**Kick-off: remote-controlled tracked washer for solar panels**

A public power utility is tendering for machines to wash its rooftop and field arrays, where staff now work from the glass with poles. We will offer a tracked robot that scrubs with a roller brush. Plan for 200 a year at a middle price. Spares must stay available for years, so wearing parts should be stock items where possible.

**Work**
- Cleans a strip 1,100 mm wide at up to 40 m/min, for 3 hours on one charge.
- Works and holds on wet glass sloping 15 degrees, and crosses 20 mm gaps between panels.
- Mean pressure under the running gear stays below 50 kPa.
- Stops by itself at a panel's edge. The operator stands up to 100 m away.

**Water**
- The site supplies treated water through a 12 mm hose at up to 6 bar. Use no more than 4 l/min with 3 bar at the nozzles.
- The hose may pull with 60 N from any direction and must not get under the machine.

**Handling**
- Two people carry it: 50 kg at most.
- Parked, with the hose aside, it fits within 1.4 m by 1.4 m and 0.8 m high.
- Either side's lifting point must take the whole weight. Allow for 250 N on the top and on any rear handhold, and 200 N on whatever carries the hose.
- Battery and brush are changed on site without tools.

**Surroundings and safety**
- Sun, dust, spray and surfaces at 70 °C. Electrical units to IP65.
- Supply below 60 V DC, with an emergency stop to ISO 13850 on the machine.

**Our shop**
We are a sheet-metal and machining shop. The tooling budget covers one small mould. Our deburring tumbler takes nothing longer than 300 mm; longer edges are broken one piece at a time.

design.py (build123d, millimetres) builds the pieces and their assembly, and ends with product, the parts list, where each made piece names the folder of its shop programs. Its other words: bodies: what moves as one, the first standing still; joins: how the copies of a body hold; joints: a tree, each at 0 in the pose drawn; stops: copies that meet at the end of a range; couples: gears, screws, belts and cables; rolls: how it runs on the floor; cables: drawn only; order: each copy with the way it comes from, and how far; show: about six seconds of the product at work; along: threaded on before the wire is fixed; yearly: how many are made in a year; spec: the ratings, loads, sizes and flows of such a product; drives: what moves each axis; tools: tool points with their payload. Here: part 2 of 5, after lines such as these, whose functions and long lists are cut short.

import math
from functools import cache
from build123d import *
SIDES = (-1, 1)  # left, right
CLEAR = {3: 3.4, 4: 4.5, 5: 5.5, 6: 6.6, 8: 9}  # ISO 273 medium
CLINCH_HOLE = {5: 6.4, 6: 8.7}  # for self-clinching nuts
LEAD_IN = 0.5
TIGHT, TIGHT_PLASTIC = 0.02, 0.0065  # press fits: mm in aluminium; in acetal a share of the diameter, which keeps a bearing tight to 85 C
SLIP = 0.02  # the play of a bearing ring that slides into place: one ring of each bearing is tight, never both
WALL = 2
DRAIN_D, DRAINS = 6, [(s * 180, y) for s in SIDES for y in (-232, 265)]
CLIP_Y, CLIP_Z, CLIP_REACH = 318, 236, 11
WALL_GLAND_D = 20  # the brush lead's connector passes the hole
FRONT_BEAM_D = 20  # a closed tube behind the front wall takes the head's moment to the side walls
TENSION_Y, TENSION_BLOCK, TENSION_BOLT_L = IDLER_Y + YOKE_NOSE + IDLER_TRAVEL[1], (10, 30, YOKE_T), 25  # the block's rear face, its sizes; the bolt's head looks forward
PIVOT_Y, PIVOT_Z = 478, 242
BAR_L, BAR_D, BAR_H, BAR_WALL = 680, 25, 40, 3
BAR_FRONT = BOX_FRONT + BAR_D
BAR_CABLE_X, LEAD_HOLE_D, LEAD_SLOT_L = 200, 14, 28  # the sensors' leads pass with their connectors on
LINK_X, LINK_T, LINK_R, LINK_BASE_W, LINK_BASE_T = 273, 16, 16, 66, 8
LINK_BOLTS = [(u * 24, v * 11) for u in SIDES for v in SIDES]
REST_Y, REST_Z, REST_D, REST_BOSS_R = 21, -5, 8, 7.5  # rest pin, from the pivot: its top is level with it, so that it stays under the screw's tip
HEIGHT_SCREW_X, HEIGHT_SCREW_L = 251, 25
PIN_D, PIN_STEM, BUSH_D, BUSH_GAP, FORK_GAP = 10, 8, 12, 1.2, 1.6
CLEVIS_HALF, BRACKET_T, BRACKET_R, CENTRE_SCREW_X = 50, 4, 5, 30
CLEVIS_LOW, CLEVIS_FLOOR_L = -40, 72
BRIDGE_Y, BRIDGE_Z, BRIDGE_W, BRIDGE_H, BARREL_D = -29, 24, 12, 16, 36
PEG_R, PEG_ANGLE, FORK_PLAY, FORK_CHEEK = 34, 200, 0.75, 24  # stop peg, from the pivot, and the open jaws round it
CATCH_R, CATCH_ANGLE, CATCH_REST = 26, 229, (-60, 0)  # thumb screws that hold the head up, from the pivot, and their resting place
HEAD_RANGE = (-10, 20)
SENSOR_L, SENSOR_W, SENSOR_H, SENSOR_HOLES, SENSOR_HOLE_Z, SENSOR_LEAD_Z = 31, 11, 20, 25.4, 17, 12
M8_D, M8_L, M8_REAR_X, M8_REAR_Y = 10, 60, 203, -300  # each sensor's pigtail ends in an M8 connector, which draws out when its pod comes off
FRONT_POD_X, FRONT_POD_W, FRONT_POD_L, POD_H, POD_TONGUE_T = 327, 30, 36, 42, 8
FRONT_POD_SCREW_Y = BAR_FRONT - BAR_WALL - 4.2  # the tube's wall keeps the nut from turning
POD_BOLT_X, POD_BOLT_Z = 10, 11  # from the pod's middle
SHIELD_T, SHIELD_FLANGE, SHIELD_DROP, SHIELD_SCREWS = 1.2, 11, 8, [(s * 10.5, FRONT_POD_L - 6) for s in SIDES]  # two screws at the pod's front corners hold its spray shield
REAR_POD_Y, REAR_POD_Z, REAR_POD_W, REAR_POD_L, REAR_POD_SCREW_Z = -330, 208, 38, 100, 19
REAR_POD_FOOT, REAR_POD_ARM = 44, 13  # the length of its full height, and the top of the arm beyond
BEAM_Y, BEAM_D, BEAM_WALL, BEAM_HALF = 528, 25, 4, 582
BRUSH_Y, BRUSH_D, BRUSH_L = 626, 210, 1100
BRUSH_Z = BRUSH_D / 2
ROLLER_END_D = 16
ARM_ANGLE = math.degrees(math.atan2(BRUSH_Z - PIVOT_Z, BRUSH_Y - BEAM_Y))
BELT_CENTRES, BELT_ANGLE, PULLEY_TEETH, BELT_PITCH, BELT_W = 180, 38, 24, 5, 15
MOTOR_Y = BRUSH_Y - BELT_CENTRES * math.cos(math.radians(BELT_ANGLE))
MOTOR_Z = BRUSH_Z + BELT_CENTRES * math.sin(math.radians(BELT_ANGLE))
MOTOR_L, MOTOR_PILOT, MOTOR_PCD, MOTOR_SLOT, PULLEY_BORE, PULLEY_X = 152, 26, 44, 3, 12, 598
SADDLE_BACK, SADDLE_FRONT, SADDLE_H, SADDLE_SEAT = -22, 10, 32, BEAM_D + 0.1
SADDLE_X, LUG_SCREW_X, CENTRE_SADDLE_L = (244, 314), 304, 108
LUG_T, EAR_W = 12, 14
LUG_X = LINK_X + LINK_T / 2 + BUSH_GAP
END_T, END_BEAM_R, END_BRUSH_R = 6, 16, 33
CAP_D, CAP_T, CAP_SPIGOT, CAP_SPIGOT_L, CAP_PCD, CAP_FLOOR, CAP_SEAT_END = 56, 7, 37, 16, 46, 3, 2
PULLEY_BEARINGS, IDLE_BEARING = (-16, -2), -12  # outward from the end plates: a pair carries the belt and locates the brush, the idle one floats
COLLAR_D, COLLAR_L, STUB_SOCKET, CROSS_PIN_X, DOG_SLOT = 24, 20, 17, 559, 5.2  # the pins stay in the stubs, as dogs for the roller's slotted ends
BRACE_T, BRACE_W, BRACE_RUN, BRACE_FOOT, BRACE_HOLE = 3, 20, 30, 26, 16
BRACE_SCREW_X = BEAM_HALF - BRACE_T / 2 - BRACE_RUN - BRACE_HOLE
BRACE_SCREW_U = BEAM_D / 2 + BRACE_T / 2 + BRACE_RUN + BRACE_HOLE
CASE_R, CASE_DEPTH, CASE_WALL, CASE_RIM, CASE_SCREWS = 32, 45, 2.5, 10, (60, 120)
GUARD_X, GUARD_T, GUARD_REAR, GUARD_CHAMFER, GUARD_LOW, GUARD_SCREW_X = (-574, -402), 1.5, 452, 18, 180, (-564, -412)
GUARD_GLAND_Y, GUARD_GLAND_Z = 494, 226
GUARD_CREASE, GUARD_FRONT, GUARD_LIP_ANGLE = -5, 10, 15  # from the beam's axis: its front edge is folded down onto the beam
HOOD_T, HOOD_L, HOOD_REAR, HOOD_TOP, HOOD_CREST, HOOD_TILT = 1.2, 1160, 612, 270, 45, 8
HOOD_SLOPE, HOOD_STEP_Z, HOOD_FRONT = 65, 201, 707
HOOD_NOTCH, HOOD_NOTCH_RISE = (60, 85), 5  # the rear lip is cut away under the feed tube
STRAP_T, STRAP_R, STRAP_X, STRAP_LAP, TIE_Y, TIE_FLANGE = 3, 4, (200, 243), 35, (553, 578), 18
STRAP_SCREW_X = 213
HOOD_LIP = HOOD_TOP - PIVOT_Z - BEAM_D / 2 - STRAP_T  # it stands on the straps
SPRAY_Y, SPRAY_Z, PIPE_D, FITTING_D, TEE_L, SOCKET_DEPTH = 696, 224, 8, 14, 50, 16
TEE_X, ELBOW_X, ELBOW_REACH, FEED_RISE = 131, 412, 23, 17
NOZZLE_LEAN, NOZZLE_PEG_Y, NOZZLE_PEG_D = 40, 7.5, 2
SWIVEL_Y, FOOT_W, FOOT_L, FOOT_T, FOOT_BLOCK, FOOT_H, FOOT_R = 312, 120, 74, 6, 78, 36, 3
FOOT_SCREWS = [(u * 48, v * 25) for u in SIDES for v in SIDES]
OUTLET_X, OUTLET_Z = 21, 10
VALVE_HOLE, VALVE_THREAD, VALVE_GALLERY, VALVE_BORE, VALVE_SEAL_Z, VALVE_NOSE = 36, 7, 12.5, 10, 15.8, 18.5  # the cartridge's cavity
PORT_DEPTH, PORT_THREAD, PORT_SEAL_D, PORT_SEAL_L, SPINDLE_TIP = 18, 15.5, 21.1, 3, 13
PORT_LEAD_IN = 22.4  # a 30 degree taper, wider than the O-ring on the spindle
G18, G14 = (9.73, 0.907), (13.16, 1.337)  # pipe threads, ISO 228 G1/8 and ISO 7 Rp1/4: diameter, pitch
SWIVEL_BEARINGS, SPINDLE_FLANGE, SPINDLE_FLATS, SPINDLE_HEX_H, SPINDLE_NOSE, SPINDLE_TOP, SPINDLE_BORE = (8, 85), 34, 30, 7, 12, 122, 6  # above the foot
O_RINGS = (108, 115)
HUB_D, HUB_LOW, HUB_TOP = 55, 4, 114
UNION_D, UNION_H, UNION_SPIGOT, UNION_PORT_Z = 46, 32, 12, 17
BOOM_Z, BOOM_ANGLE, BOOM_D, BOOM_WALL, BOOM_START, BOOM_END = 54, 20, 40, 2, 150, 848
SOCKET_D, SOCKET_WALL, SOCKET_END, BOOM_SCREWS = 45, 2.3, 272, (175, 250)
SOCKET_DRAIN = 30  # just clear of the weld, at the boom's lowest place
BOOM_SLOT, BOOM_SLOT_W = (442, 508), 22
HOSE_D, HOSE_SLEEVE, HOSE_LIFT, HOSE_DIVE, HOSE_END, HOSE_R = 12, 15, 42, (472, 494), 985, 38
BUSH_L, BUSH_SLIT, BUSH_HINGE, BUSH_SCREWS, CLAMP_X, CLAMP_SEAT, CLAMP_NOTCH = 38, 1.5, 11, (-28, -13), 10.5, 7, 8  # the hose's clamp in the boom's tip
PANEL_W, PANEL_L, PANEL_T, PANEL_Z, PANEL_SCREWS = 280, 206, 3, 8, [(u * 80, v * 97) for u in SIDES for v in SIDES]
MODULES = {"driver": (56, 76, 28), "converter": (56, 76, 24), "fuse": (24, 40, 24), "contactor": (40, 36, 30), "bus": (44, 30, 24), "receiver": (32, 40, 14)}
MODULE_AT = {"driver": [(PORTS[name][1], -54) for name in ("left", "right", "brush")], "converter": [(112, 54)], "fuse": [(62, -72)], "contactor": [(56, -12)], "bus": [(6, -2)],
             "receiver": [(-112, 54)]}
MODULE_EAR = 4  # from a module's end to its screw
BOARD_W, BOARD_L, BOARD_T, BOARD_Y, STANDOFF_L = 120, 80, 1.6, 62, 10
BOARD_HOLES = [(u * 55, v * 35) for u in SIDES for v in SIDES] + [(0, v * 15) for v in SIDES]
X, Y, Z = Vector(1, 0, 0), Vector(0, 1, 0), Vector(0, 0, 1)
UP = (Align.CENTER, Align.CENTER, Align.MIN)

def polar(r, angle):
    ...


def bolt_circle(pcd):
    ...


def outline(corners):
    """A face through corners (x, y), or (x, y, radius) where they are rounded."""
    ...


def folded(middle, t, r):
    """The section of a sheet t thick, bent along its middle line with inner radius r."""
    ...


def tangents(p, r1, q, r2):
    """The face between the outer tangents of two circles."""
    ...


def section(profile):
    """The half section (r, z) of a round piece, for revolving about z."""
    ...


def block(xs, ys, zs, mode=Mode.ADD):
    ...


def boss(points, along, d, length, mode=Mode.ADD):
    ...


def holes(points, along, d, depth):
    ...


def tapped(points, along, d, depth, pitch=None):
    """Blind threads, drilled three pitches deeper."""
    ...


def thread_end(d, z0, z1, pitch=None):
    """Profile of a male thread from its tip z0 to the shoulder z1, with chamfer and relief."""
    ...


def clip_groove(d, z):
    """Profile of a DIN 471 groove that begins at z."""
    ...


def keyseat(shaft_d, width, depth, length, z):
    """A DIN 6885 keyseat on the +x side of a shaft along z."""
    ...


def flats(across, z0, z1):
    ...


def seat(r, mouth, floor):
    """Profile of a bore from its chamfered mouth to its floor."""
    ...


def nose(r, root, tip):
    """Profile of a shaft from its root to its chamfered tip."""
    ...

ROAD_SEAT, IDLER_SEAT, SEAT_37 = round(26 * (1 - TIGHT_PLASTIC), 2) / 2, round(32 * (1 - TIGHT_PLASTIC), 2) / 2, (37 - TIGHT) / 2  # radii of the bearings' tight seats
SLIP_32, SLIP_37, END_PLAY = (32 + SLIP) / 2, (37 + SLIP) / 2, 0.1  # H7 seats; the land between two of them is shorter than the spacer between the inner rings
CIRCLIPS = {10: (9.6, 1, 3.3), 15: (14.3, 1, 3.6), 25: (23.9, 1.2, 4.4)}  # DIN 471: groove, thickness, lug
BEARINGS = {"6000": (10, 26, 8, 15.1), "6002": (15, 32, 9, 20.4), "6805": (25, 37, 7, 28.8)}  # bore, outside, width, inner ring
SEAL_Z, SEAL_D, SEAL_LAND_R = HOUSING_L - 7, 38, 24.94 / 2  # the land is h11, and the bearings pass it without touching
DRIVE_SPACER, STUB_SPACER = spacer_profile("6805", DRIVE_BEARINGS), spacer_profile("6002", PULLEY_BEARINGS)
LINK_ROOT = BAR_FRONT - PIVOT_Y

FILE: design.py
def make_link():
    root, rest = LINK_ROOT + LINK_BASE_T, (REST_Y, REST_Z)
    with BuildPart() as link:
        with BuildSketch(Plane.YZ):
            add(outline([(LINK_ROOT, BAR_H / 2), (root + 6, BAR_H / 2), (root + 22, LINK_R, 20), (0, LINK_R), (0, -LINK_R), (root + 22, -LINK_R, 20), (root + 6, -BAR_H / 2), (LINK_ROOT, -BAR_H / 2)]))
            Circle(LINK_R)
            with Locations(rest):
                Circle(REST_BOSS_R)
            add(tangents((0, 0), LINK_R, rest, REST_BOSS_R))
        extrude(amount=LINK_T / 2, both=True)
        block((-LINK_BASE_W / 2, LINK_BASE_W / 2), (LINK_ROOT, root), (-BAR_H / 2, BAR_H / 2))
        holes([(u, LINK_ROOT, v) for u, v in LINK_BOLTS], Y, CLEAR[5], LINK_BASE_T)
        holes([(-LINK_T / 2, 0, 0)], X, PIN_STEM, LINK_T)
        holes([(-LINK_T / 2, REST_Y, REST_Z)], X, REST_D - TIGHT, LINK_T)
    return link.part


def pin_head(journal):
    """The running part of a pivot pin: its shoulder lies at z = 0."""
    r = (PIN_D - 0.04) / 2
    return [(r - 0.3, 0), (r, 0.3), (r, journal), (8, journal), *nose(8, journal, journal + 5)[1:], (0, journal + 5)]


PIN_FLATS = 13
SIDE_JOURNAL, CENTRE_JOURNAL = BUSH_GAP + LUG_T + 0.3, 8.2
SIDE_PIN = [(0, -LINK_T - 15), *thread_end(6, -LINK_T - 15, 1 - LINK_T), *nose((PIN_STEM - 0.02) / 2, 0, 1 - LINK_T)[::-1], *pin_head(SIDE_JOURNAL)]
CENTRE_PIN = [(0, -18), *thread_end(8, -18, 0), *pin_head(CENTRE_JOURNAL)]


def make_side_pin():
    with BuildPart() as pin:
        revolve(section(SIDE_PIN), Axis.Z)
        flats(PIN_FLATS, SIDE_JOURNAL + 1, SIDE_JOURNAL + 5)
    return pin.part


def make_centre_pin():
    with BuildPart() as pin:
        revolve(section(CENTRE_PIN), Axis.Z)
        flats(PIN_FLATS, CENTRE_JOURNAL + 1, CENTRE_JOURNAL + 5)
    return pin.part


CLEVIS_INNER = CLEVIS_HALF - BRACKET_T


def make_clevis():
    back, edge, flat = LINK_ROOT + BRACKET_T / 2, CLEVIS_HALF - BRACKET_T / 2, LINK_ROOT + BRACKET_T + BRACKET_R
    low, top = CLEVIS_LOW + BRACKET_T + BRACKET_R + 5, BRIDGE_Z + BRIDGE_H / 2
    with BuildPart() as clevis:
        with BuildSketch(Plane.XY.offset(low)):
            add(folded([(-edge, flat + 1), (-edge, back), (edge, back), (edge, flat + 1)], BRACKET_T, BRACKET_R))
        extrude(amount=BAR_H / 2 - low)
        with BuildSketch(Plane.YZ.offset(-CLEVIS_HALF), Plane.YZ.offset(CLEVIS_INNER)):  # cheeks
            add(outline([(flat, BAR_H / 2), (flat + 6, BAR_H / 2), (flat + 18, top, 6), (BRIDGE_Y + 10, top, 6), (18, 10, 14), (18, -12, 12), (0, low, 10), (flat, low)]))
        extrude(amount=BRACKET_T)
        with BuildSketch(Plane.YZ):  # splash floor
            add(folded([(back, low + 1), (back, CLEVIS_LOW + BRACKET_T / 2), (LINK_ROOT + CLEVIS_FLOOR_L, CLEVIS_LOW + BRACKET_T / 2)], BRACKET_T, BRACKET_R))
        extrude(amount=CLEVIS_INNER - BRACKET_R, both=True)
        holes([(s * CENTRE_SCREW_X, LINK_ROOT, 0) for s in SIDES], Y, CLEAR[6], BRACKET_T)
        holes([(-CLEVIS_HALF, BRIDGE_Y, BRIDGE_Z), (-CLEVIS_HALF, *polar(PEG_R, PEG_ANGLE))], X, 6.2, 2 * CLEVIS_HALF)
        holes([(-CLEVIS_HALF, *p) for p in (polar(CATCH_R, CATCH_ANGLE), CATCH_REST)], X, 5, 2 * CLEVIS_HALF)
        holes([(-CLEVIS_HALF, 0, 0)], X, PIN_STEM + 0.1, 2 * CLEVIS_HALF)
    return clevis.part


def make_bridge():
    with BuildPart() as bridge:
        Box(2 * CLEVIS_INNER, BRIDGE_W, BRIDGE_H)
        for s in SIDES:
            tapped([(s * CLEVIS_INNER, 0, 0)], -s * X, 6, 14)
    return bridge.part


BARREL = [(0, -CLEVIS_INNER), *nose(BARREL_D / 2, 0, -CLEVIS_INNER)[:0:-1], *nose(BARREL_D / 2, 0, CLEVIS_INNER)[1:], (0, CLEVIS_INNER)]


def make_barrel():
    with BuildPart() as barrel:
        revolve(section(BARREL), Axis.Z)
        for s in SIDES:
            tapped([(0, 0, s * CLEVIS_INNER)], -s * Z, 8, 17)
    return barrel.part


FORK_INNER, FORK_BACK = CLEVIS_HALF + FORK_GAP, BEAM_Y - PIVOT_Y + SADDLE_BACK


def make_fork():
    """Its cheeks are jaws, open to the rear: they slip over the centre pins with play, and their edges are the stops that the pegs meet."""
    edge, flat, root = FORK_INNER + BRACKET_T / 2, FORK_BACK - BRACKET_T - BRACKET_R, PIN_D / 2 + FORK_PLAY
    short = math.degrees(math.asin(FORK_PLAY / PEG_R))  # the peg's head is as thick as the pin
    upper, lower = PEG_ANGLE - HEAD_RANGE[1] + short, PEG_ANGLE - HEAD_RANGE[0] - short
    apex = Vector(polar(-root / math.sin(math.radians(lower - upper) / 2), (upper + lower) / 2))
    with BuildPart() as fork:
        with BuildSketch():
            add(folded([(-edge, flat - 1), (-edge, FORK_BACK - BRACKET_T / 2), (edge, FORK_BACK - BRACKET_T / 2), (edge, flat - 1)], BRACKET_T, BRACKET_R))
        extrude(amount=SADDLE_H / 2, both=True)
        with BuildSketch(Plane.YZ.offset(-FORK_INNER - BRACKET_T), Plane.YZ.offset(FORK_INNER)):
            add(outline([(flat, SADDLE_H / 2), (flat - 5, SADDLE_H / 2, 6), (4, FORK_CHEEK, 10), (-14, FORK_CHEEK, 14), (-PEG_R, 10, 10), (-PEG_R - 8, 10, 3), (-PEG_R - 8, -14, 20), (-PEG_R + 4, -35, 6),
                         (4, -FORK_CHEEK, 14), (flat - 5, -SADDLE_H / 2, 6), (flat, -SADDLE_H / 2)]))
            add(outline([(apex.X, apex.Y, root), *(tuple(apex + Vector(polar(3 * PEG_R, angle)))[:2] for angle in (upper, lower))]), mode=Mode.SUBTRACT)
        extrude(amount=BRACKET_T)
        holes([(s * CENTRE_SCREW_X, FORK_BACK, 0) for s in SIDES], -Y, CLEAR[6], BRACKET_T)
    return fork.part


POD_LOW, POCKET_TOP, POCKET_W, POCKET_R, LEAD_SLOT_W = -14, SENSOR_H - SENSOR_LEAD_Z + 0.3, SENSOR_W + 0.4, 2.7, 6
POD_TOP, FRONT_SENSOR_Y, REAR_SENSOR_Y = BAR_H / 2 + POD_TONGUE_T, 18, 81  # the rear ones look down outside the tracks
FRONT_POCKET, REAR_POCKET = (FRONT_SENSOR_Y - SENSOR_L / 2 - 0.5, FRONT_SENSOR_Y + SENSOR_L / 2 + 0.5), (REAR_SENSOR_Y - 21, REAR_SENSOR_Y + SENSOR_L / 2 + 0.5)


def sensor_holes(x, y):
    return [(x, y + v * SENSOR_HOLES / 2, SENSOR_HOLE_Z - SENSOR_LEAD_Z) for v in SIDES]


def sensor_pocket(y0, y1):
    face = outline([(x, y, POCKET_R) for x, y in ((-POCKET_W / 2, y0), (POCKET_W / 2, y0), (POCKET_W / 2, y1), (-POCKET_W / 2, y1))])
    add(Solid.extrude(Pos(0, 0, POCKET_TOP) * face, -Z * POD_H), mode=Mode.SUBTRACT)


def make_front_pod():
    with BuildPart() as pod:
        with BuildSketch(Plane.YZ):
            add(outline([(0, POD_LOW), (FRONT_POD_L, POD_LOW), (FRONT_POD_L, POD_TOP, 2), (-BAR_D, POD_TOP, 2), (-BAR_D, BAR_H / 2), (0, BAR_H / 2)]))
        extrude(amount=FRONT_POD_W / 2, both=True)
        sensor_pocket(*FRONT_POCKET)
        block((-LEAD_SLOT_W / 2, LEAD_SLOT_W / 2), (0, FRONT_SENSOR_Y), (POD_LOW, LEAD_SLOT_W / 2), Mode.SUBTRACT)
        holes(sensor_holes(-FRONT_POD_W / 2, FRONT_SENSOR_Y), X, CLEAR[3], FRONT_POD_W)
        holes([(0, FRONT_POD_SCREW_Y - BAR_FRONT, POD_TOP)], -Z, CLEAR[5], POD_TONGUE_T)
        tapped([(s * POD_BOLT_X, 0, POD_BOLT_Z) for s in SIDES], Y, 4, 12)  # one for the left end of the crossbar, one for the right
        tapped([(x, y, POD_TOP) for x, y in SHIELD_SCREWS], -Z, 3, 7)
    return pod.part


def make_pod_shield():  # it hangs below the pod and keeps the brush's spray off the lenses
    front, top = FRONT_POD_L + SHIELD_T / 2, POD_TOP + SHIELD_T / 2
    with BuildPart() as shield:
        with BuildSketch(Plane.YZ):
            add(folded([(FRONT_POD_L - SHIELD_FLANGE, top), (front, top), (front, POD_LOW - SHIELD_DROP)], SHIELD_T, SHIELD_T))
        extrude(amount=FRONT_POD_W / 2, both=True)
        fillet(shield.edges().filter_by(Axis.Y).group_by(Axis.Z)[0], 3)
        holes([(x, y, POD_TOP) for x, y in SHIELD_SCREWS], Z, CLEAR[3], SHIELD_T)
    return shield.part


POD_SPIGOT, POD_SPIGOT_L, POD_BORE = 14, 4, M8_D + 1  # it clocks the pod and guards the lead, whose connector passes its bore


def make_rear_pod():
    with BuildPart() as pod:
        block((-REAR_POD_W / 2, REAR_POD_W / 2), (0, REAR_POD_L), (POD_LOW, POD_LOW + POD_H))
        fillet(pod.edges().filter_by(Axis.Y), 1.5)
        block((-REAR_POD_W / 2, REAR_POD_W / 2), (REAR_POD_FOOT, REAR_POD_L), (REAR_POD_ARM, POD_LOW + POD_H), Mode.SUBTRACT)  # the screw's head lies on this step
        boss([(0, 0, 0)], -Y, POD_SPIGOT, POD_SPIGOT_L)
        sensor_pocket(*REAR_POCKET)
        holes(sensor_holes(-REAR_POD_W / 2, REAR_SENSOR_Y), X, CLEAR[3], REAR_POD_W)
        holes([(0, -POD_SPIGOT_L, 0)], Y, POD_BORE, REAR_SENSOR_Y)
        holes([(0, 0, REAR_POD_SCREW_Z)], Y, CLEAR[5], REAR_POD_L)
    return pod.part


# ---------------------------------------------------------------- head

ARM, GUARD_LIP = Vector(0, *polar(1, ARM_ANGLE)), Vector(0, *polar(1, 90 - GUARD_LIP_ANGLE))
BEAM_SCREW_X = [s * x for s in SIDES for x in (CENTRE_SCREW_X, STRAP_SCREW_X, LUG_SCREW_X)]


def make_beam():
    with BuildPart() as beam:
        with BuildSketch(Plane.YZ):
            Circle(BEAM_D / 2)
            Circle(BEAM_D / 2 - BEAM_WALL, mode=Mode.SUBTRACT)
        extrude(amount=BEAM_HALF, both=True)
        holes([(x, -BEAM_D / 2, 0) for x in BEAM_SCREW_X], Y, 6, BEAM_D)
        holes([(x, 0, 0) for x in GUARD_SCREW_X], GUARD_LIP, 4, BEAM_D)
        holes([(s * BRACE_SCREW_X, 0, 0) for s in SIDES], ARM, 5, BEAM_D)
    return beam.part


def saddle_seat(x0, x1):
    """The half-round seat of the beam, open to the front."""
    holes([(x0, 0, 0)], X, SADDLE_SEAT, x1 - x0)
    block((x0, x1), (0, BEAM_D), (-SADDLE_SEAT / 2, SADDLE_SEAT / 2), Mode.SUBTRACT)


def make_centre_saddle():
    with BuildPart() as saddle:
        block((-CENTRE_SADDLE_L / 2, CENTRE_SADDLE_L / 2), (SADDLE_BACK, SADDLE_FRONT), (-SADDLE_H / 2, SADDLE_H / 2))
        saddle_seat(-CENTRE_SADDLE_L, CENTRE_SADDLE_L)
        holes([(s * CENTRE_SCREW_X, SADDLE_BACK, 0) for s in SIDES], Y, CLEAR[6], -SADDLE_BACK)
    return saddle.part


LUG_PIVOT, EAR_Y, EAR_THREAD = PIVOT_Y - BEAM_Y, PIVOT_Y - BEAM_Y + REST_Y, 12
LUG_CORNER = 4.5  # also the depth of the notch that the link's nose swings in


def make_right_lug():
    """x is measured from the lug's inner face."""
    inner, outer, tongue, ear = SADDLE_X[0] - LUG_X, SADDLE_X[1] - LUG_X, STRAP_X[0] - LUG_X, HEIGHT_SCREW_X - LUG_X
    pad, tip, corner, notch = -BEAM_D / 2 - STRAP_T, LUG_PIVOT - LINK_R, LUG_CORNER, SADDLE_BACK + LUG_CORNER
    with BuildPart() as lug:
        with BuildSketch():
            add(outline([(tongue, pad), (tongue, SADDLE_BACK, 3), (ear - EAR_W / 2, SADDLE_BACK, corner), (ear - EAR_W / 2, EAR_Y - EAR_W / 2, EAR_W / 2), (ear + EAR_W / 2, EAR_Y - EAR_W / 2, EAR_W / 2),
                         (ear + EAR_W / 2, notch, corner), (0, notch, corner), (0, tip), (LUG_T, tip), (LUG_T, SADDLE_BACK, corner), (outer, SADDLE_BACK), (outer, SADDLE_FRONT), (inner, SADDLE_FRONT), (inner, pad)]))
        extrude(amount=SADDLE_H / 2, both=True)
        with BuildSketch(Plane.YZ):  # the round end
            with Locations((LUG_PIVOT, 0)):
                Rectangle(2 * LINK_R, SADDLE_H, align=(Align.MAX, Align.CENTER))
                Circle(LINK_R, mode=Mode.SUBTRACT)
        extrude(amount=LUG_T, mode=Mode.SUBTRACT)
        saddle_seat(inner, outer)
        holes([(0, LUG_PIVOT, 0)], X, BUSH_D, LUG_T)
        holes([(x - LUG_X, SADDLE_BACK, 0) for x in (STRAP_SCREW_X, LUG_SCREW_X)], Y, CLEAR[6], -SADDLE_BACK)
        holes([(ear, EAR_Y, SADDLE_H / 2)], -Z, 6, SADDLE_H)
        block((ear - EAR_W, ear + EAR_W), (EAR_Y - EAR_W, SADDLE_BACK), (-SADDLE_H / 2, SADDLE_H / 2 - EAR_THREAD), Mode.SUBTRACT)  # the rest pin lies under the ear
    return lug.part


def make_left_lug():
    with BuildPart() as lug:
        add(mirror(make_right_lug(), Plane.YZ, mode=Mode.PRIVATE))
    return lug.part


BRUSH_AT, MOTOR_AT = (BRUSH_Y - BEAM_Y, BRUSH_Z - PIVOT_Z), (MOTOR_Y - BEAM_Y, MOTOR_Z - PIVOT_Z)  # from the beam's axis


def turned_by(origin, points, angle):
    return [(origin[0] + polar(u, angle)[0] + polar(v, angle + 90)[0], origin[1] + polar(u, angle)[1] + polar(v, angle + 90)[1]) for u, v in points]


CAP_SCREWS, HAND_SCREWS = bolt_circle(CAP_PCD), bolt_circle(CAP_PCD)[::2]  # the idle end comes off by two hand screws
CAP_SCREWS_AT, HAND_SCREWS_AT = (turned_by(BRUSH_AT, screws, 0) for screws in (CAP_SCREWS, HAND_SCREWS))
CASE_SCREWS_AT = turned_by(MOTOR_AT, [(u, 0) for u in CASE_SCREWS], -BELT_ANGLE)
MOTOR_SCREWS_AT = turned_by(MOTOR_AT, bolt_circle(MOTOR_PCD), -BELT_ANGLE)
BRACE_AT = polar(BRACE_SCREW_U, ARM_ANGLE)


def end_plate_holes(cap_screws):
    holes([(0, 0, 0)], X, 8, END_T)  # it takes the welding jig's pin and vents the beam
    holes([(0, *BRUSH_AT)], X, CAP_SPIGOT + 0.2, END_T)
    holes([(0, *p) for p in cap_screws], X, 4, END_T)
    holes([(0, *BRACE_AT)], X, 5, END_T)


def make_right_end_plate():
    with BuildPart() as plate:
        with BuildSketch(Plane.YZ):
            Circle(END_BEAM_R)
            with Locations(BRUSH_AT):
                Circle(END_BRUSH_R)
            add(tangents((0, 0), END_BEAM_R, BRUSH_AT, END_BRUSH_R))
            for window in ([(19, -10), (48, -12), (32, 13)], [(72, -15), (108, -19), (84, 15)], [(94, 19), (119, -18), (134, 23)]):
                add(outline([(*p, 3) for p in turned_by((0, 0), window, ARM_ANGLE)]), mode=Mode.SUBTRACT)
        extrude(amount=END_T)
        end_plate_holes(HAND_SCREWS_AT)
    return plate.part


def make_left_end_plate():
    rounds = [((0, 0), END_BEAM_R), (BRUSH_AT, END_BRUSH_R), (MOTOR_AT, END_BRUSH_R)]
    with BuildPart() as plate:
        with BuildSketch(Plane.YZ):
            for k, (centre, r) in enumerate(rounds):
                with Locations(centre):
                    Circle(r)
                add(tangents(centre, r, *rounds[k - 1]))
            with Locations(MOTOR_AT):  # the motor slides to tension the belt
                SlotCenterToCenter(MOTOR_SLOT, MOTOR_PILOT + 0.3, rotation=-BELT_ANGLE, mode=Mode.SUBTRACT)
            with Locations(MOTOR_SCREWS_AT):
                SlotCenterToCenter(MOTOR_SLOT, CLEAR[5], rotation=-BELT_ANGLE, mode=Mode.SUBTRACT)
        extrude(amount=END_T)
        end_plate_holes(CAP_SCREWS_AT)
        holes([(0, *p) for p in CASE_SCREWS_AT], X, 4, END_T)
    return plate.part


def make_brace():
    """x runs down the arm from the beam's axis, z outward from the end plate's inner face."""
    u, w = (BEAM_D + BRACE_T) / 2, -BRACE_T / 2
    with BuildPart() as brace:
        with BuildSketch(Plane.XZ):
            add(folded([(u, w - BRACE_RUN - BRACE_FOOT), (u, w - BRACE_RUN), (u + BRACE_RUN, w), (u + BRACE_RUN + BRACE_FOOT, w)], BRACE_T, BRACE_T + 1))
        extrude(amount=BRACE_W / 2, both=True)
        holes([(BEAM_D / 2, 0, BRACE_SCREW_X - BEAM_HALF)], X, CLEAR[5], BRACE_T)
        holes([(BRACE_SCREW_U, 0, 0)], -Z, CLEAR[5], BRACE_T)
    return brace.part


CAP_OUTSIDE = [*nose(CAP_SPIGOT / 2, 0, -CAP_SPIGOT_L)[::-1], (CAP_D / 2, 0), *nose(CAP_D / 2, 0, CAP_T)[1:]]
DRIVE_CAP = [*CAP_OUTSIDE, *seat(SLIP_32, CAP_T, PULLEY_BEARINGS[1] - END_PLAY), (13.5, PULLEY_BEARINGS[1] - END_PLAY), (13.5, PULLEY_BEARINGS[0] + 9),
             *seat(SLIP_32, -CAP_SPIGOT_L, PULLEY_BEARINGS[0] + 9)[::-1]]
BEARING_CAP = [*CAP_OUTSIDE, (0, CAP_T), (0, CAP_T - CAP_FLOOR), (13.5, CAP_T - CAP_FLOOR), (13.5, CAP_SEAT_END),
               *seat(SLIP_32, -CAP_SPIGOT_L, CAP_SEAT_END)[::-1]]  # the bearing slides, and a wave spring behind it keeps the roller on its dogs
IDLE_SPRING = (27, 31.5, CAP_SEAT_END - IDLE_BEARING - 9)  # bore, outside, fitted length


def flanged_cap(profile, screws):
    with BuildPart() as part:
        revolve(section(profile), Axis.Z)
        holes([(x, y, 0) for x, y in screws], Z, CLEAR[4], CAP_T)
    return part.part


def make_drive_cap():
    return flanged_cap(DRIVE_CAP, CAP_SCREWS)


def make_bearing_cap():
    return flanged_cap(BEARING_CAP, HAND_SCREWS)


STUB_PLATE, STUB_PULLEY = BEAM_HALF + END_T - BRUSH_L / 2, PULLEY_X - BRUSH_L / 2  # from the end of the brush
JOURNAL_R = 15.01 / 2  # k5


def stub_profile(first, last):
    """Socket, collar and the journal for the bearings from first to last, with its circlip."""
    shoulder, clip = STUB_PLATE + first, STUB_PLATE + last + 9
    return [(0, STUB_SOCKET), *seat(ROLLER_END_D / 2, 1, STUB_SOCKET)[::-1], *nose(COLLAR_D / 2, COLLAR_L, 1)[:0:-1], *nose(COLLAR_D / 2, 1, COLLAR_L)[1:], (9, COLLAR_L), (9, shoulder),
            (JOURNAL_R, shoulder), (JOURNAL_R, clip), *clip_groove(15, clip)[1:-1], *nose(JOURNAL_R, clip + 1.1, clip + 3)]


IDLE_STUB = [*stub_profile(IDLE_BEARING, IDLE_BEARING), (0, STUB_PLATE + IDLE_BEARING + 12)]
DRIVE_STUB = [*stub_profile(*PULLEY_BEARINGS), *nose(PULLEY_BORE / 2 - 0.01, STUB_PULLEY, STUB_PULLEY + 27), (0, STUB_PULLEY + 27)]
PULLEY_KEY_Z = 12


def make_idle_stub():
    with BuildPart() as stub:
        revolve(section(IDLE_STUB), Axis.Z)
        holes([(-COLLAR_D / 2, 0, CROSS_PIN_X - BRUSH_L / 2)], X, 5, COLLAR_D)
    return stub.part


def make_drive_stub():
    with BuildPart() as stub:
        revolve(section(DRIVE_STUB), Axis.Z)
        holes([(-COLLAR_D / 2, 0, CROSS_PIN_X - BRUSH_L / 2)], X, 5, COLLAR_D)
        keyseat(PULLEY_BORE, 4, 2.5, 20, STUB_PULLEY + PULLEY_KEY_Z)
    return stub.part


CASE_SEAT, DRAFT, DRAIN_W = 3, 1, 4


def case_room():
    with BuildPart() as room:
        for r, height in ((CASE_R, CASE_DEPTH), (END_BRUSH_R, CASE_RIM)):
            with BuildSketch():
                with Locations((BELT_CENTRES / 2, 0)):
                    SlotCenterToCenter(BELT_CENTRES, 2 * (r - CASE_WALL))
            extrude(amount=height - CASE_WALL, taper=DRAFT)
        fillet(room.edges().group_by(Axis.Z)[-1], 1)
    return room.part


def make_belt_case():
    room = case_room()
    middle, screws = (BELT_CENTRES / 2, 0), [(u, 0) for u in CASE_SCREWS]
    with BuildPart() as case:
        for r, height in ((CASE_R, CASE_DEPTH), (END_BRUSH_R, CASE_RIM)):
            with BuildSketch():
                with Locations(middle):
                    SlotCenterToCenter(BELT_CENTRES, 2 * r)
            extrude(amount=height, taper=DRAFT)
        fillet(case.edges().group_by(Axis.Z)[-1], 2.5)
        add(room, mode=Mode.SUBTRACT)
        for d, z, way in ((12.5, 0, Mode.ADD), (8, CASE_SEAT, Mode.SUBTRACT)):  # screw wells
            with BuildSketch(Plane.XY.offset(z)):
                with Locations(screws):
                    Circle(d / 2)
            extrude(amount=CASE_DEPTH - z, taper=-DRAFT, mode=way)
        fillet([e for e in case.edges().filter_by(GeomType.CIRCLE) if e.radius < 10 and e.center().Z > 1], 0.7)
        holes([(u, v, 0) for u, v in screws], Z, CLEAR[4], CASE_SEAT)
        with Locations(Location((BELT_CENTRES, 0, 0), (0, 0, 90 - BELT_ANGLE))):  # drain at the lowest place
            Box(CASE_R + 2, DRAIN_W, 2, align=(Align.MIN, Align.CENTER, Align.MIN), mode=Mode.SUBTRACT)
    return case.part


def guard_line(inset):
    """The motor guard's section, from the beam's axis, at this depth under its outer face."""
    slope, lip = math.tan(math.radians(GUARD_LIP_ANGLE)), (BEAM_D / 2 + GUARD_T - inset) / GUARD_LIP.Z
    top = BEAM_D / 2 / GUARD_LIP.Z - GUARD_CREASE * slope + GUARD_T - inset
    rear, low, cut = GUARD_REAR - BEAM_Y + inset, GUARD_LOW - PIVOT_Z + inset, GUARD_CHAMFER - inset * (2 - math.sqrt(2))
    return [(GUARD_FRONT, lip - GUARD_FRONT * slope), ((lip - top) / slope, top), (rear + cut, top), (rear, top - cut), (rear, low + cut), (rear + cut, low)]


def make_motor_guard():
    with BuildPart() as guard:
        with BuildSketch(Plane.YZ):
            add(folded(guard_line(GUARD_T / 2), GUARD_T, GUARD_T))
        extrude(amount=GUARD_X[0] - GUARD_X[1])
        holes([(x - GUARD_X[1], 0, 0) for x in GUARD_SCREW_X], GUARD_LIP, CLEAR[4], BEAM_D)
    return guard.part

def make_guard_end():
    line, front = guard_line(GUARD_T)[1:], -BEAM_D / 2 - 2
    with BuildPart() as end:
        with BuildSketch(Plane.YZ):
            add(outline([(front, line[0][1]), *((*p, GUARD_T) for p in line[1:4]), line[4], (front, line[4][1], 12)]))
            with Locations((GUARD_GLAND_Y - BEAM_Y, GUARD_GLAND_Z - PIVOT_Z)):  # the motor's lead slips in sideways, with its gland and connector on
                Rectangle(BEAM_Y - GUARD_GLAND_Y, 8, align=(Align.MIN, Align.CENTER), mode=Mode.SUBTRACT)
        extrude(amount=-GUARD_T)
        holes([(0, GUARD_GLAND_Y - BEAM_Y, GUARD_GLAND_Z - PIVOT_Z)], -X, 12.2, GUARD_T)
    return end.part


HOOD_CREST_AT = (HOOD_REAR - BEAM_Y + polar(HOOD_CREST, -HOOD_TILT)[0], HOOD_TOP - PIVOT_Z + polar(HOOD_CREST, -HOOD_TILT)[1])
HOOD_STEP_TOP = HOOD_STEP_Z + HOOD_T / 2
NOZZLE_X = (-ELBOW_X, -TEE_X, TEE_X, ELBOW_X)


def on_slope(z, under=0):
    """The point at height z of the hood's sloping face, or of a parallel under it."""
    return HOOD_CREST_AT[0] + (HOOD_CREST_AT[1] - z) / math.tan(math.radians(HOOD_SLOPE)) - under / math.sin(math.radians(HOOD_SLOPE)), z


def make_hood():
    rear, top, step = HOOD_REAR - BEAM_Y, HOOD_TOP - PIVOT_Z, HOOD_STEP_Z - PIVOT_Z
    with BuildPart() as hood:
        with BuildSketch(Plane.YZ):
            add(folded([(rear, top - HOOD_LIP), (rear, top), HOOD_CREST_AT, on_slope(step), (HOOD_FRONT - BEAM_Y, step)], HOOD_T, 1.5))
        extrude(amount=HOOD_L / 2, both=True)
        fillet(hood.edges().filter_by(Axis.Z).group_by(Axis.Y)[-1], 3)
        holes([(x, SPRAY_Y - BEAM_Y, step - HOOD_T) for x in NOZZLE_X], Z, 6.3, 2 * HOOD_T)
        holes([(x, SPRAY_Y - BEAM_Y + NOZZLE_PEG_Y, step - HOOD_T) for x in NOZZLE_X], Z, NOZZLE_PEG_D + 0.2, 2 * HOOD_T)  # they aim the nozzles
        with BuildSketch(Plane.XZ.offset(HOOD_T - rear)):
            (inner, outer), low = HOOD_NOTCH, top - HOOD_LIP
            add(outline([(-outer, low), (outer, low), (inner, low + HOOD_NOTCH_RISE), (inner, top + HOOD_T), (-inner, top + HOOD_T), (-inner, low + HOOD_NOTCH_RISE)]))
        extrude(amount=-4 * HOOD_T, mode=Mode.SUBTRACT)
    return hood.part


def make_strap_frame():
    middle, under = (BEAM_D + STRAP_T) / 2, (HOOD_T + STRAP_T) / 2
    tie_rear, tie_front = (y - BEAM_Y for y in TIE_Y)
    with BuildPart() as frame:
        with BuildSketch(Plane.YZ.offset(STRAP_X[0]), Plane.YZ.offset(-STRAP_X[1])):
            add(folded([(-middle, -middle), (-middle, middle), on_slope(middle, under), on_slope(middle - STRAP_LAP, under)], STRAP_T, STRAP_R))
        extrude(amount=STRAP_X[1] - STRAP_X[0])
        with BuildSketch(Plane.YZ):
            add(folded([(tie_front, middle), (tie_rear, middle), (tie_rear, middle - TIE_FLANGE)], STRAP_T, STRAP_R))
        extrude(amount=STRAP_X[0] - 2.5, both=True)
        block((-STRAP_X[0], STRAP_X[0]), (tie_rear + STRAP_R + STRAP_T + 1, tie_front), (BEAM_D / 2, BEAM_D / 2 + STRAP_T))
        holes([(s * STRAP_SCREW_X, 0, 0) for s in SIDES], -Y, CLEAR[6], BEAM_D)
    return frame.part


INNER_PIPE = (TEE_L / 2 - SOCKET_DEPTH, TEE_X - TEE_L / 2 + SOCKET_DEPTH)
OUTER_PIPE = (TEE_X + TEE_L / 2 - SOCKET_DEPTH, ELBOW_X - ELBOW_REACH + SOCKET_DEPTH)


def spray_pipe(length):
    with BuildPart() as pipe:
        Cylinder(PIPE_D / 2, length, align=UP)
        holes([(0, 0, 0)], Z, PIPE_D - 2, length)
    return pipe.part


def make_inner_pipe():
    return spray_pipe(INNER_PIPE[1] - INNER_PIPE[0])


def make_outer_pipe():
    return spray_pipe(OUTER_PIPE[1] - OUTER_PIPE[0])


# ---------------------------------------------------------------- swivel and boom

VALVE_LEAD_IN = VALVE_BORE + 1.2


def make_swivel_foot():
    with BuildPart() as foot:
        with BuildSketch():
            RectangleRounded(FOOT_W, FOOT_L, 5)
        extrude(amount=FOOT_T)
        Box(FOOT_BLOCK, FOOT_L, FOOT_H, align=UP)
        fillet([edge for edge in foot.edges().filter_by(Axis.Y) if abs(edge.center().X) < FOOT_BLOCK / 2 + 1 and edge.center().Z > 1], FOOT_R)  # the block's shoulders, and its blends into the flange
        holes([(x, y, 0) for x, y in FOOT_SCREWS], Z, CLEAR[6], FOOT_T)
        holes([(0, 0, FOOT_H)], -Z, 20, PORT_THREAD)  # M20 x 1.5 for the spindle
        holes([(0, 0, FOOT_H)], -Z, 18.5, PORT_DEPTH)
        holes([(0, 0, FOOT_H)], -Z, PORT_SEAL_D, PORT_SEAL_L)  # its O-ring is squeezed 20%
        with Locations(Plane((0, 0, FOOT_H), z_dir=-Z)):
            Cone(PORT_LEAD_IN / 2, PORT_SEAL_D / 2, (PORT_LEAD_IN - PORT_SEAL_D) / 2 / math.tan(math.radians(30)), align=UP, mode=Mode.SUBTRACT)
        holes([(0, 0, 0)], Z, 16, VALVE_THREAD)  # the valve's cavity: M16 x 1.5, the outlet's gallery, and a reamed bore for the O-ring on its nose
        holes([(0, 0, 0)], Z, 14.5, VALVE_GALLERY)
        holes([(0, 0, 0)], Z, VALVE_BORE, FOOT_H)
        with Locations((0, 0, VALVE_GALLERY)):
            Cone(VALVE_LEAD_IN / 2, 0, VALVE_LEAD_IN / 2 / math.tan(math.radians(30)), align=UP, mode=Mode.SUBTRACT)
        tapped([(OUTLET_X, FOOT_L / 2, OUTLET_Z)], -Y, G18[0], 8, G18[1])
        holes([(OUTLET_X, 0, OUTLET_Z)], Y, 5, FOOT_L / 2)
        holes([(0, 0, OUTLET_Z)], X, 5, FOOT_BLOCK / 2)  # cross drilling, plugged
        holes([(FOOT_BLOCK / 2 + FOOT_R, 0, OUTLET_Z)], -X, 6, 8 + FOOT_R)
    return foot.part


O_RING_FLOOR, SPINDLE_NECK, SPINDLE_WAY, SPINDLE_STEP = 4.8, SWIVEL_BEARINGS[1] + 11, 10, 76
SPINDLE_SEAT_R = (25 - SLIP) / 2  # g6: the hub, with its bearings pressed in, slides on by hand
SPINDLE = [(SPINDLE_BORE / 2, SPINDLE_STEP + 1.2), (SPINDLE_WAY / 2, SPINDLE_STEP), (SPINDLE_WAY / 2, -SPINDLE_TIP), *thread_end(20, -SPINDLE_TIP, 0, 1.5),
           (SPINDLE_FLANGE / 2, 0), *nose(SPINDLE_FLANGE / 2, 0, SPINDLE_HEX_H)[1:], (14, SPINDLE_HEX_H), (14, SWIVEL_BEARINGS[0]),
           (SPINDLE_SEAT_R, SWIVEL_BEARINGS[0]), (SPINDLE_SEAT_R, SWIVEL_BEARINGS[0] + 9), (12.3, SWIVEL_BEARINGS[0] + 9), (12.3, SWIVEL_BEARINGS[1] - 2), (SPINDLE_SEAT_R, SWIVEL_BEARINGS[1] - 2),
           (SPINDLE_SEAT_R, SWIVEL_BEARINGS[1] + 7), *clip_groove(25, SWIVEL_BEARINGS[1] + 7)[1:-1], (SPINDLE_SEAT_R, SWIVEL_BEARINGS[1] + 8.3),
           *nose(SPINDLE_SEAT_R, 0, SPINDLE_NECK)[1:], (SPINDLE_NOSE / 2 - 0.04, SPINDLE_NECK),
           *[p for z in O_RINGS for p in ((SPINDLE_NOSE / 2 - 0.04, z - 1), (O_RING_FLOOR, z - 1), (O_RING_FLOOR, z + 1), (SPINDLE_NOSE / 2 - 0.04, z + 1))],
           *nose(SPINDLE_NOSE / 2 - 0.04, 0, SPINDLE_TOP)[1:], (SPINDLE_BORE / 2, SPINDLE_TOP)]


def make_spindle():
    with BuildPart() as spindle:
        revolve(section(SPINDLE), Axis.Z)
        with BuildSketch():  # a hexagon for a ring spanner, which drops over the spindle before the hub goes on
            Circle(SPINDLE_FLANGE)
            RegularPolygon(SPINDLE_FLATS / 2, 6, major_radius=False, mode=Mode.SUBTRACT)
        extrude(amount=SPINDLE_HEX_H, mode=Mode.SUBTRACT)
    return spindle.part


SWIVEL_SPACER_L, SWIVEL_RIB = SWIVEL_BEARINGS[1] - SWIVEL_BEARINGS[0] - 7 - END_PLAY, (33, 3, 7)  # the rib keeps it centred in the hub until the spindle is in: across, from, to
SWIVEL_SPACER = [*DRIVE_SPACER[:2], (DRIVE_SPACER[1][0], SWIVEL_RIB[1]), (SWIVEL_RIB[0] / 2, SWIVEL_RIB[1]), (SWIVEL_RIB[0] / 2, SWIVEL_RIB[2]), (DRIVE_SPACER[1][0], SWIVEL_RIB[2]),
                 *((r, SWIVEL_SPACER_L) for r, _ in DRIVE_SPACER[2:])]


def make_swivel_spacer():
    with BuildPart() as spacer:
        revolve(section(SWIVEL_SPACER), Axis.Z)
    return spacer.part


def hub_profile(seat_r):
    """seat_r: the bearings' seats, which get their last cut after welding."""
    low, high, lead = SWIVEL_BEARINGS[0] + 7, SWIVEL_BEARINGS[1], SEAT_37 + LEAD_IN - seat_r
    return [*nose(HUB_D / 2, HUB_TOP, HUB_LOW)[:0:-1], *nose(HUB_D / 2, HUB_LOW, HUB_TOP)[1:], (seat_r + lead, HUB_TOP), (seat_r, HUB_TOP - lead), (seat_r, high), (17, high), (17, low),
            (seat_r, low), (seat_r, HUB_LOW + lead), (seat_r + lead, HUB_LOW)]


def make_hub():
    with BuildPart() as hub:
        revolve(section(hub_profile(SEAT_37)), Axis.Z)
        holes([(0, 0, HUB_TOP - UNION_SPIGOT / 2)], Y, CLEAR[4], HUB_D)
    return hub.part


UNION_BORE = UNION_PORT_Z + 6
UNION = [(0, UNION_BORE), (SPINDLE_NOSE / 2, UNION_BORE), (SPINDLE_NOSE / 2, 2 - UNION_SPIGOT), (SPINDLE_NOSE / 2 + 0.7, -UNION_SPIGOT), *nose(SEAT_37 - 0.02, 0, -UNION_SPIGOT)[::-1],
         (UNION_D / 2, 0), (UNION_D / 2, UNION_H - 1), (UNION_D / 2 - 1, UNION_H), (0, UNION_H)]


def make_union_cap():
    with BuildPart() as cap:
        revolve(section(UNION), Axis.Z)
        tapped([(0, -UNION_D / 2, UNION_PORT_Z)], Y, G14[0], 10, G14[1])
        holes([(0, 0, UNION_PORT_Z)], -Y, 8, UNION_D)
        tapped([(0, 18.5, -UNION_SPIGOT / 2)], -Y, 4, 8)
    return cap.part


SOCKET_START = 6  # where the tube is sawn before its mouth is notched


def make_boom_socket():
    """Along z from the swivel's axis; y is its upper side."""
    with BuildPart() as socket:
        with BuildSketch(Plane.XY.offset(SOCKET_START)):
            Circle(SOCKET_D / 2)
            Circle(SOCKET_D / 2 - SOCKET_WALL, mode=Mode.SUBTRACT)
        extrude(amount=SOCKET_END - SOCKET_START)
        axis = Vector(0, *polar(1, BOOM_ANGLE))
        holes([axis * -HUB_D], axis, HUB_D, 2 * HUB_D)
        holes([(0, 0, z) for z in BOOM_SCREWS], -Y, CLEAR[4], SOCKET_D)
        holes([(0, 0, SOCKET_DRAIN)], -Y, DRAIN_D, SOCKET_D)
    return socket.part


def make_boom():
    with BuildPart() as boom:
        with BuildSketch(Plane.XY.offset(BOOM_START)):
            Circle(BOOM_D / 2)
            Circle(BOOM_D / 2 - BOOM_WALL, mode=Mode.SUBTRACT)
        extrude(amount=BOOM_END - BOOM_START)
        with BuildSketch(Plane((0, 0, sum(BOOM_SLOT) / 2), x_dir=Z, z_dir=Y)):
            SlotOverall(BOOM_SLOT[1] - BOOM_SLOT[0], BOOM_SLOT_W)
        extrude(amount=BOOM_D, mode=Mode.SUBTRACT)
        holes([(0, 0, z) for z in BOOM_SCREWS], -Y, 3.3, BOOM_D)  # for tapping screws
        holes([(x, 0, BOOM_END + z) for x in (0, CLAMP_X) for z in BUSH_SCREWS], -Y, CLEAR[4], BOOM_D)  # for the bush's screws and the key to its clamp
    return boom.part


BUSH_R, BUSH_PILOT, BUSH_PILOT_L = BOOM_D / 2 - BOOM_WALL - 0.15, 3.2, 9
HOSE_BUSH = [*seat(HOSE_D / 2, -BUSH_L, -6)[::-1], (BUSH_R - 0.7, -BUSH_L), (BUSH_R, 2 - BUSH_L), (BUSH_R, 0), (BOOM_D / 2, 0), (BOOM_D / 2, 2), (HOSE_D, 2)]


def make_hose_bush():  # a slit collar with a flared mouth: it is clamped on the hose and screwed into the tube, which so takes the hose's pull
    with BuildPart() as bush:
        revolve(section(HOSE_BUSH), Axis.Z)
        holes([(CLAMP_X, 0, z) for z in BUSH_SCREWS], Y, 4, BOOM_D)
        holes([(CLAMP_X, 0, z) for z in BUSH_SCREWS], -Y, CLEAR[4], BOOM_D)
        holes([(CLAMP_X, -CLAMP_SEAT, z) for z in BUSH_SCREWS], -Y, CLAMP_NOTCH, BOOM_D)
        for z in BUSH_SCREWS:
            block((CLAMP_X, BOOM_D), (-BOOM_D, -CLAMP_SEAT), (z - CLAMP_NOTCH / 2, z + CLAMP_NOTCH / 2), Mode.SUBTRACT)
        holes([(0, -BUSH_R, z) for z in BUSH_SCREWS], Y, BUSH_PILOT, BUSH_PILOT_L)
        block((-BUSH_HINGE, BOOM_D), (-BUSH_SLIT / 2, BUSH_SLIT / 2), (-BUSH_L, 2), Mode.SUBTRACT)
    return bush.part


# ---------------------------------------------------------------- control box

MODULE_SCREWS = [(x, y + v * (MODULES[kind][1] / 2 + MODULE_EAR)) for kind, places in MODULE_AT.items() for x, y in places for v in SIDES]


def make_mounting_panel():
    with BuildPart() as panel:
        with BuildSketch():
            RectangleRounded(PANEL_W, PANEL_L, 6)
        extrude(amount=PANEL_T)
        holes([(x, y, 0) for x, y in PANEL_SCREWS], Z, CLEAR[4], PANEL_T)
        holes([(x, y, 0) for x, y in MODULE_SCREWS], Z, 3, PANEL_T)
        holes([(x, BOARD_Y + y, 0) for x, y in BOARD_HOLES], Z, 4.2, PANEL_T)
    return panel.part


def make_controller():
    with BuildPart() as board:
        Box(BOARD_W, BOARD_L, BOARD_T, align=UP)
        holes([(x, y, 0) for x, y in BOARD_HOLES], Z, 3.2, BOARD_T)
    return board.part


# ---------------------------------------------------------------- standard parts

STANDARD = {
    "Hatch clinch nut": "CLINCH M5", "Floor clinch nut": "CLINCH M5", "Side clinch nut": "CLINCH M5", "Deck clinch nut": "CLINCH M6",
    "Pan clinch nut": "CLINCH M5", "Pan screw": "ISO7380 M5x10", "Dock screw": "ISO4762 M4x6",
    "Handle screw": "ISO4762 M6x25", "Grip screw": "ISO4762 M5x35", "Battery screw": "ISO7380 M5x12", "Cover nut": "ISO7040 M5", "Cover washer": "ISO7089 M5",
    "Clip screw": "ISO7380 M5x12", "Clip nut": "ISO7040 M5", "Gland nut": "ISO4035 M12x1.5",
    "Housing screw": "ISO4762 M5x20", "Wheel screw": "ISO7380 M8x16", "Road nut": "ISO7040 M10",
    "Guide screw": "ISO4762 M5x12", "Tension bolt": f"ISO4762 M5x{TENSION_BOLT_L}",
    "Crossbar screw": "ISO4762 M6x35", "Clevis screw": "ISO4762 M6x60", "Crossbar nut": "ISO7040 M6", "Link bolt": "ISO7380 M5x40", "Link nut": "ISO7040 M5", "Rest pin": "ISO2338 8x40",
    "Bridge screw": "ISO7380 M6x16", "Stop peg": "ISO4762 M6x12", "Peg nut": "ISO7040 M6", "Knurled nut": "DIN466 M6", "Wave washer": "DIN137 M6",
    "Height screw": f"ISO4017 M6x{HEIGHT_SCREW_L}", "Height nut": "ISO4032 M6",
    "Front pod screw": "ISO7380 M5x20", "Front pod nut": "ISO7040 M5", "Pod bolt": "ISO7380 M4x35", "Rear pod screw": "ISO7380 M5x50", "Sensor screw": "ISO4762 M3x20",
    "Shield screw": "ISO7045 M3x6",
    "Fork screw": "ISO7380 M6x40", "Fork washer": "ISO7089 M6", "Lug screw": "ISO7380 M6x35", "Brace screw": "ISO4762 M5x8", "Brace foot screw": "ISO4762 M5x8",
    "Cap screw": "ISO4762 M4x12", "Motor screw": "ISO4017 M5x16", "Motor washer": "ISO7089 M5", "Pulley screw": "ISO4026 M5x5",
    "Case screw": "ISO4762 M4x8", "Guard screw": "ISO4762 M4x6", "Guard washer": "ISO7089 M4",
    "Foot screw": "ISO4762 M6x20", "Foot plug": "ISO4026 M6x6", "O-ring": "ORING 9x1.5", "Spindle O-ring": "ORING 17.5x2", "Valve O-ring": "ORING 7x1.5",
    "Union screw": "ISO7380 M4x16", "Boom screw": "TAPPING 4.2x9.5", "Bush screw": "TAPPING 4.2x9.5", "Clamp screw": "ISO4762 M4x16",
    "Box screw": "ISO4762 M5x10", "Lid screw": "ISO4762 M4x12", "Panel screw": "ISO4762 M4x8", "Module screw": "ISO4762 M3x6", "Board screw": "ISO7045 M3x6", "Standoff": "STANDOFF M3x10"}
HEADS = {"ISO4762": {3: (5.5, 3, 2.5), 4: (7, 4, 3), 5: (8.5, 5, 4), 6: (10, 6, 5)}, "ISO7380": {4: (7.6, 2.2, 2.5), 5: (9.5, 2.75, 3), 6: (10.5, 3.3, 4), 8: (14, 4.4, 5)},
         "ISO7045": {3: (5.6, 2.4, 2)}}  # across, high, key
NUTS = {"ISO7040": {5: (8, 4.7, 6.2), 6: (10, 5.2, 7), 10: (16, 8.4, 11.4)}, "ISO4032": {6: (10, 5.2, 5.2)}, "ISO4035": {12: (18, 6, 6)}}  # flats, hexagon, high
BOLT_HEADS = {5: (8, 3.5), 6: (10, 4)}  # ISO 4017: flats, high
WASHERS = {4: (4.3, 9, 0.8), 5: (5.3, 10, 1), 6: (6.4, 12, 1.6)}
WAVE_WASHER_T = 0.5  # pressed flat
CLINCH_BODY = {5: (8.7, 2), 6: (11, 4)}


def hexagon(across, z0, z1, mode=Mode.ADD):
    corners = [polar(across / math.sqrt(3), 60 * k) for k in range(6)]
    add(Solid.extrude(Pos(0, 0, z0) * outline(corners), Z * (z1 - z0)), mode=mode)


def shank(d, length):
    return [(0, -length), (d / 2 - 0.1 * d, -length), (d / 2, 0.1 * d - length), (d / 2, 0)]


def turned(profile):
    with BuildPart() as part:
        revolve(section(profile), Axis.Z)
    return part.part


def ring(bore, outside, length):
    return turned([(bore / 2, 0), (outside / 2, 0), (outside / 2, length), (bore / 2, length)])


@cache
def by_number(number):
    kind, size = number.split()
    d, *rest = (float(v) for v in size.lstrip("M").split("x"))
    with BuildPart() as part:
        if kind in HEADS:
            across, high, key = HEADS[kind][d]
            top = [(across / 2, 0.9 * high), (across / 2 - 0.1 * high, high)] if kind == "ISO4762" else [(across / 2, 0.15 * high), (0.4 * across, 0.75 * high, 0.5 * across), (0.62 * key, high)]
            revolve(section([*shank(d, rest[0]), (across / 2, 0), *top, (0, high)]), Axis.Z)
            hexagon(key, 0.45 * high, high, Mode.SUBTRACT)
        elif kind == "TAPPING":
            revolve(section([(0, -rest[0]), (0.1 * d, -rest[0]), (d / 2, 0.8 * d - rest[0]), (d / 2, 0), (0.95 * d, 0), (0.95 * d, 0.48 * d), (0.62 * d, 0.83 * d), (0, 0.83 * d)]), Axis.Z)
            hexagon(0.6 * d, 0.4 * d, d, Mode.SUBTRACT)
        elif kind == "ISO4017":
            revolve(section([*shank(d, rest[0]), (0, 0)]), Axis.Z)
            hexagon(BOLT_HEADS[d][0], 0, BOLT_HEADS[d][1])
        elif kind == "ISO4026":
            revolve(section([*shank(d, rest[0]), (0, 0)]), Axis.Z)
            hexagon(d / 2, -d / 2, 0, Mode.SUBTRACT)
        elif kind in NUTS:
            across, body, high = NUTS[kind][d]
            hexagon(across, 0, body)
            Cylinder(0.45 * across, high, align=UP)
            holes([(0, 0, 0)], Z, d, high)
        elif kind == "DIN466":
            revolve(section([(d / 2, 0), (d, 0), (d, 1.3 * d), (2 * d, 1.3 * d), (2 * d, 2.3 * d), (d / 2, 2.3 * d)]), Axis.Z)
            holes([(*polar(2 * d + 0.2, 15 * k), 0) for k in range(24)], Z, 1.4, 3 * d)
        elif kind in ("ISO7089", "DIN137"):
            Cylinder(WASHERS[d][1] / 2, WASHERS[d][2] if kind == "ISO7089" else WAVE_WASHER_T, align=UP)
            holes([(0, 0, 0)], Z, WASHERS[d][0], d)
        elif kind == "ISO2338":
            revolve(section([(0, 0), (0.4 * d, 0), (d / 2, 0.1 * d), (d / 2, rest[0] - 0.1 * d), (0.4 * d, rest[0]), (0, rest[0])]), Axis.Z)
        elif kind == "CLINCH":
            (across, high), neck = CLINCH_BODY[d], CLINCH_HOLE[d] / 2
            revolve(section([(d / 2, -0.9), (neck, -0.9), (neck, 0), (across / 2, 0), (across / 2, high), (d / 2, high)]), Axis.Z)
        elif kind == "STANDOFF":
            Cylinder(2.1, rest[0], align=UP)
            holes([(0, 0, 0)], Z, d, rest[0])
        elif kind == "ORING":
            Torus((d + rest[0]) / 2, rest[0] / 2)
    return part.part


def standard(name):
    return by_number(STANDARD[name])


@cache
def inner_ring(number):
    bore, _, width, land = BEARINGS[number]
    return turned([(bore / 2, 0.3), (bore / 2 + 0.3, 0), (land / 2, 0), (land / 2, width), (bore / 2 + 0.3, width), (bore / 2, width - 0.3)])


@cache
def outer_ring(number):
    _, outside, width, land = BEARINGS[number]
    r, lip, shoulder = outside / 2, land / 2 + 0.3, (outside + land) / 4 + 1
    return turned([(lip, 0.2), (shoulder, 0.2), (shoulder, 0), (r - 0.3, 0), (r, 0.3), (r, width - 0.3), (r - 0.3, width), (shoulder, width), (shoulder, width - 0.2), (lip, width - 0.2)])


@cache
def circlip(d):
    groove, thick, lug = CIRCLIPS[d]
    back = 0.6 * lug
    with BuildPart() as clip:
        with BuildSketch():
            with Locations((0, 0.2 * back)):
                Circle(groove / 2 + 0.8 * back)
            Rectangle(2.6 * lug, d, align=(Align.CENTER, Align.MAX))
            Circle(groove / 2 + lug, mode=Mode.INTERSECT)
            Circle(groove / 2, mode=Mode.SUBTRACT)
            Rectangle(2.4, d, align=(Align.CENTER, Align.MAX), mode=Mode.SUBTRACT)
            with Locations([(s * 0.8 * lug, 0.6 - (groove + lug) / 2) for s in SIDES]):
                Circle(0.75, mode=Mode.SUBTRACT)
        extrude(amount=thick)
    return clip.part


@cache
def key(width, length):
    with BuildPart() as part:
        with BuildSketch():
            SlotOverall(length, width)
        extrude(amount=width)
    return part.part


def make_spring_pin():
    with BuildPart() as pin:
        revolve(section([(1.5, 0), *nose(2.5, COLLAR_D, 0)[:0:-1], *nose(2.5, 0, COLLAR_D)[1:], (1.5, COLLAR_D)]), Axis.Z)
        block((0, 3), (-0.3, 0.3), (0, COLLAR_D), Mode.SUBTRACT)
    return pin.part


def flanged_bush(length):
    return turned([(PIN_D / 2, 1), (9, 1), (9, 0), (BUSH_D / 2, 0), (BUSH_D / 2, 1.8 - length), (BUSH_D / 2 - 0.45, 1 - length), (PIN_D / 2, 1 - length)])


def make_shaft_seal():
    r, lip = SEAL_D / 2, SEAL_LAND_R
    return turned([(r - 0.5, 0), (r, 0.7), (r, 6.3), (r - 0.5, 7), (r - 1.8, 7), (r - 1.8, 2), (lip + 2.1, 2), (lip + 2.1, 4), (lip + 2.8, 4.6), (lip + 2.1, 6.6), (lip + 1.6, 6.6), (lip, 5),
                   (lip + 1.4, 2), (lip + 1.5, 0)])


def knurled_screw(d, length, high, rim):
    """DIN 464: a collar of 2 d under a head of 4 d."""
    with BuildPart() as screw:
        revolve(section([*shank(d, length), (d, 0), (d, high - rim), (2 * d, high - rim), (2 * d, high), (0, high)]), Axis.Z)
        holes([(*polar(2 * d + 0.2, 15 * k), 0) for k in range(24)], Z, 1.2, high)
    return screw.part


def make_weld_stud():
    return turned([(0, 0), (4.5, 0), (4.5, 1), (2.25, 1), (2.25, 2), (2.5, 2), *nose(2.5, 2, 16)[1:], (0, 16)])


def make_grommet():  # its tail sheathes the lead through the front beam and the wall
    r, tail = LEAD_HOLE_D / 2, -FRONT_BEAM_D - 2 * WALL
    return turned([(1.5, 1.8), (r + 2, 1.8, 0.7), (r + 2, 0), (r, 0), (r, -BAR_WALL), (r + 0.7, -BAR_WALL), (r - 1, -BAR_WALL - 2.5), (r - 2, tail), (1.5, tail)])


def make_tube_plug():
    with BuildPart() as plug:
        Box(BAR_D, BAR_H, 2, align=UP)
        for inset, mode in ((BAR_WALL - 0.04, Mode.ADD), (BAR_WALL + 2, Mode.SUBTRACT)):
            block((inset - BAR_D / 2, BAR_D / 2 - inset), (inset - BAR_H / 2, BAR_H / 2 - inset), (-6, 0), mode)
    return plug.part


def make_p_clip():
    """On the wall at z = 0; the lead runs along x."""
    with BuildPart() as clip:
        block((-5, 5), (-5, CLIP_REACH), (0, 2))
        boss([(-5, CLIP_REACH, 3)], X, 6, 10)
        holes([(-5, CLIP_REACH, 3)], X, 3.4, 10)
        holes([(0, 0, 0)], Z, 5.2, 2)
    return clip.part


def low_gland(bore, d=12):
    with BuildPart() as gland:
        revolve(section([*shank(d, 10), (d / 2, 7), (0, 7)]), Axis.Z)
        hexagon(d + 2, 0, 4)
        holes([(0, 0, -10)], Z, bore, 17)
    return gland.part


def make_blanking_plug():
    with BuildPart() as plug:
        revolve(section([*shank(WALL_GLAND_D, 10), (WALL_GLAND_D / 2 + 2, 0), (WALL_GLAND_D / 2 + 2, 3, 1), (0, 3)]), Axis.Z)
        hexagon(8, -3, 3, Mode.SUBTRACT)
    return plug.part
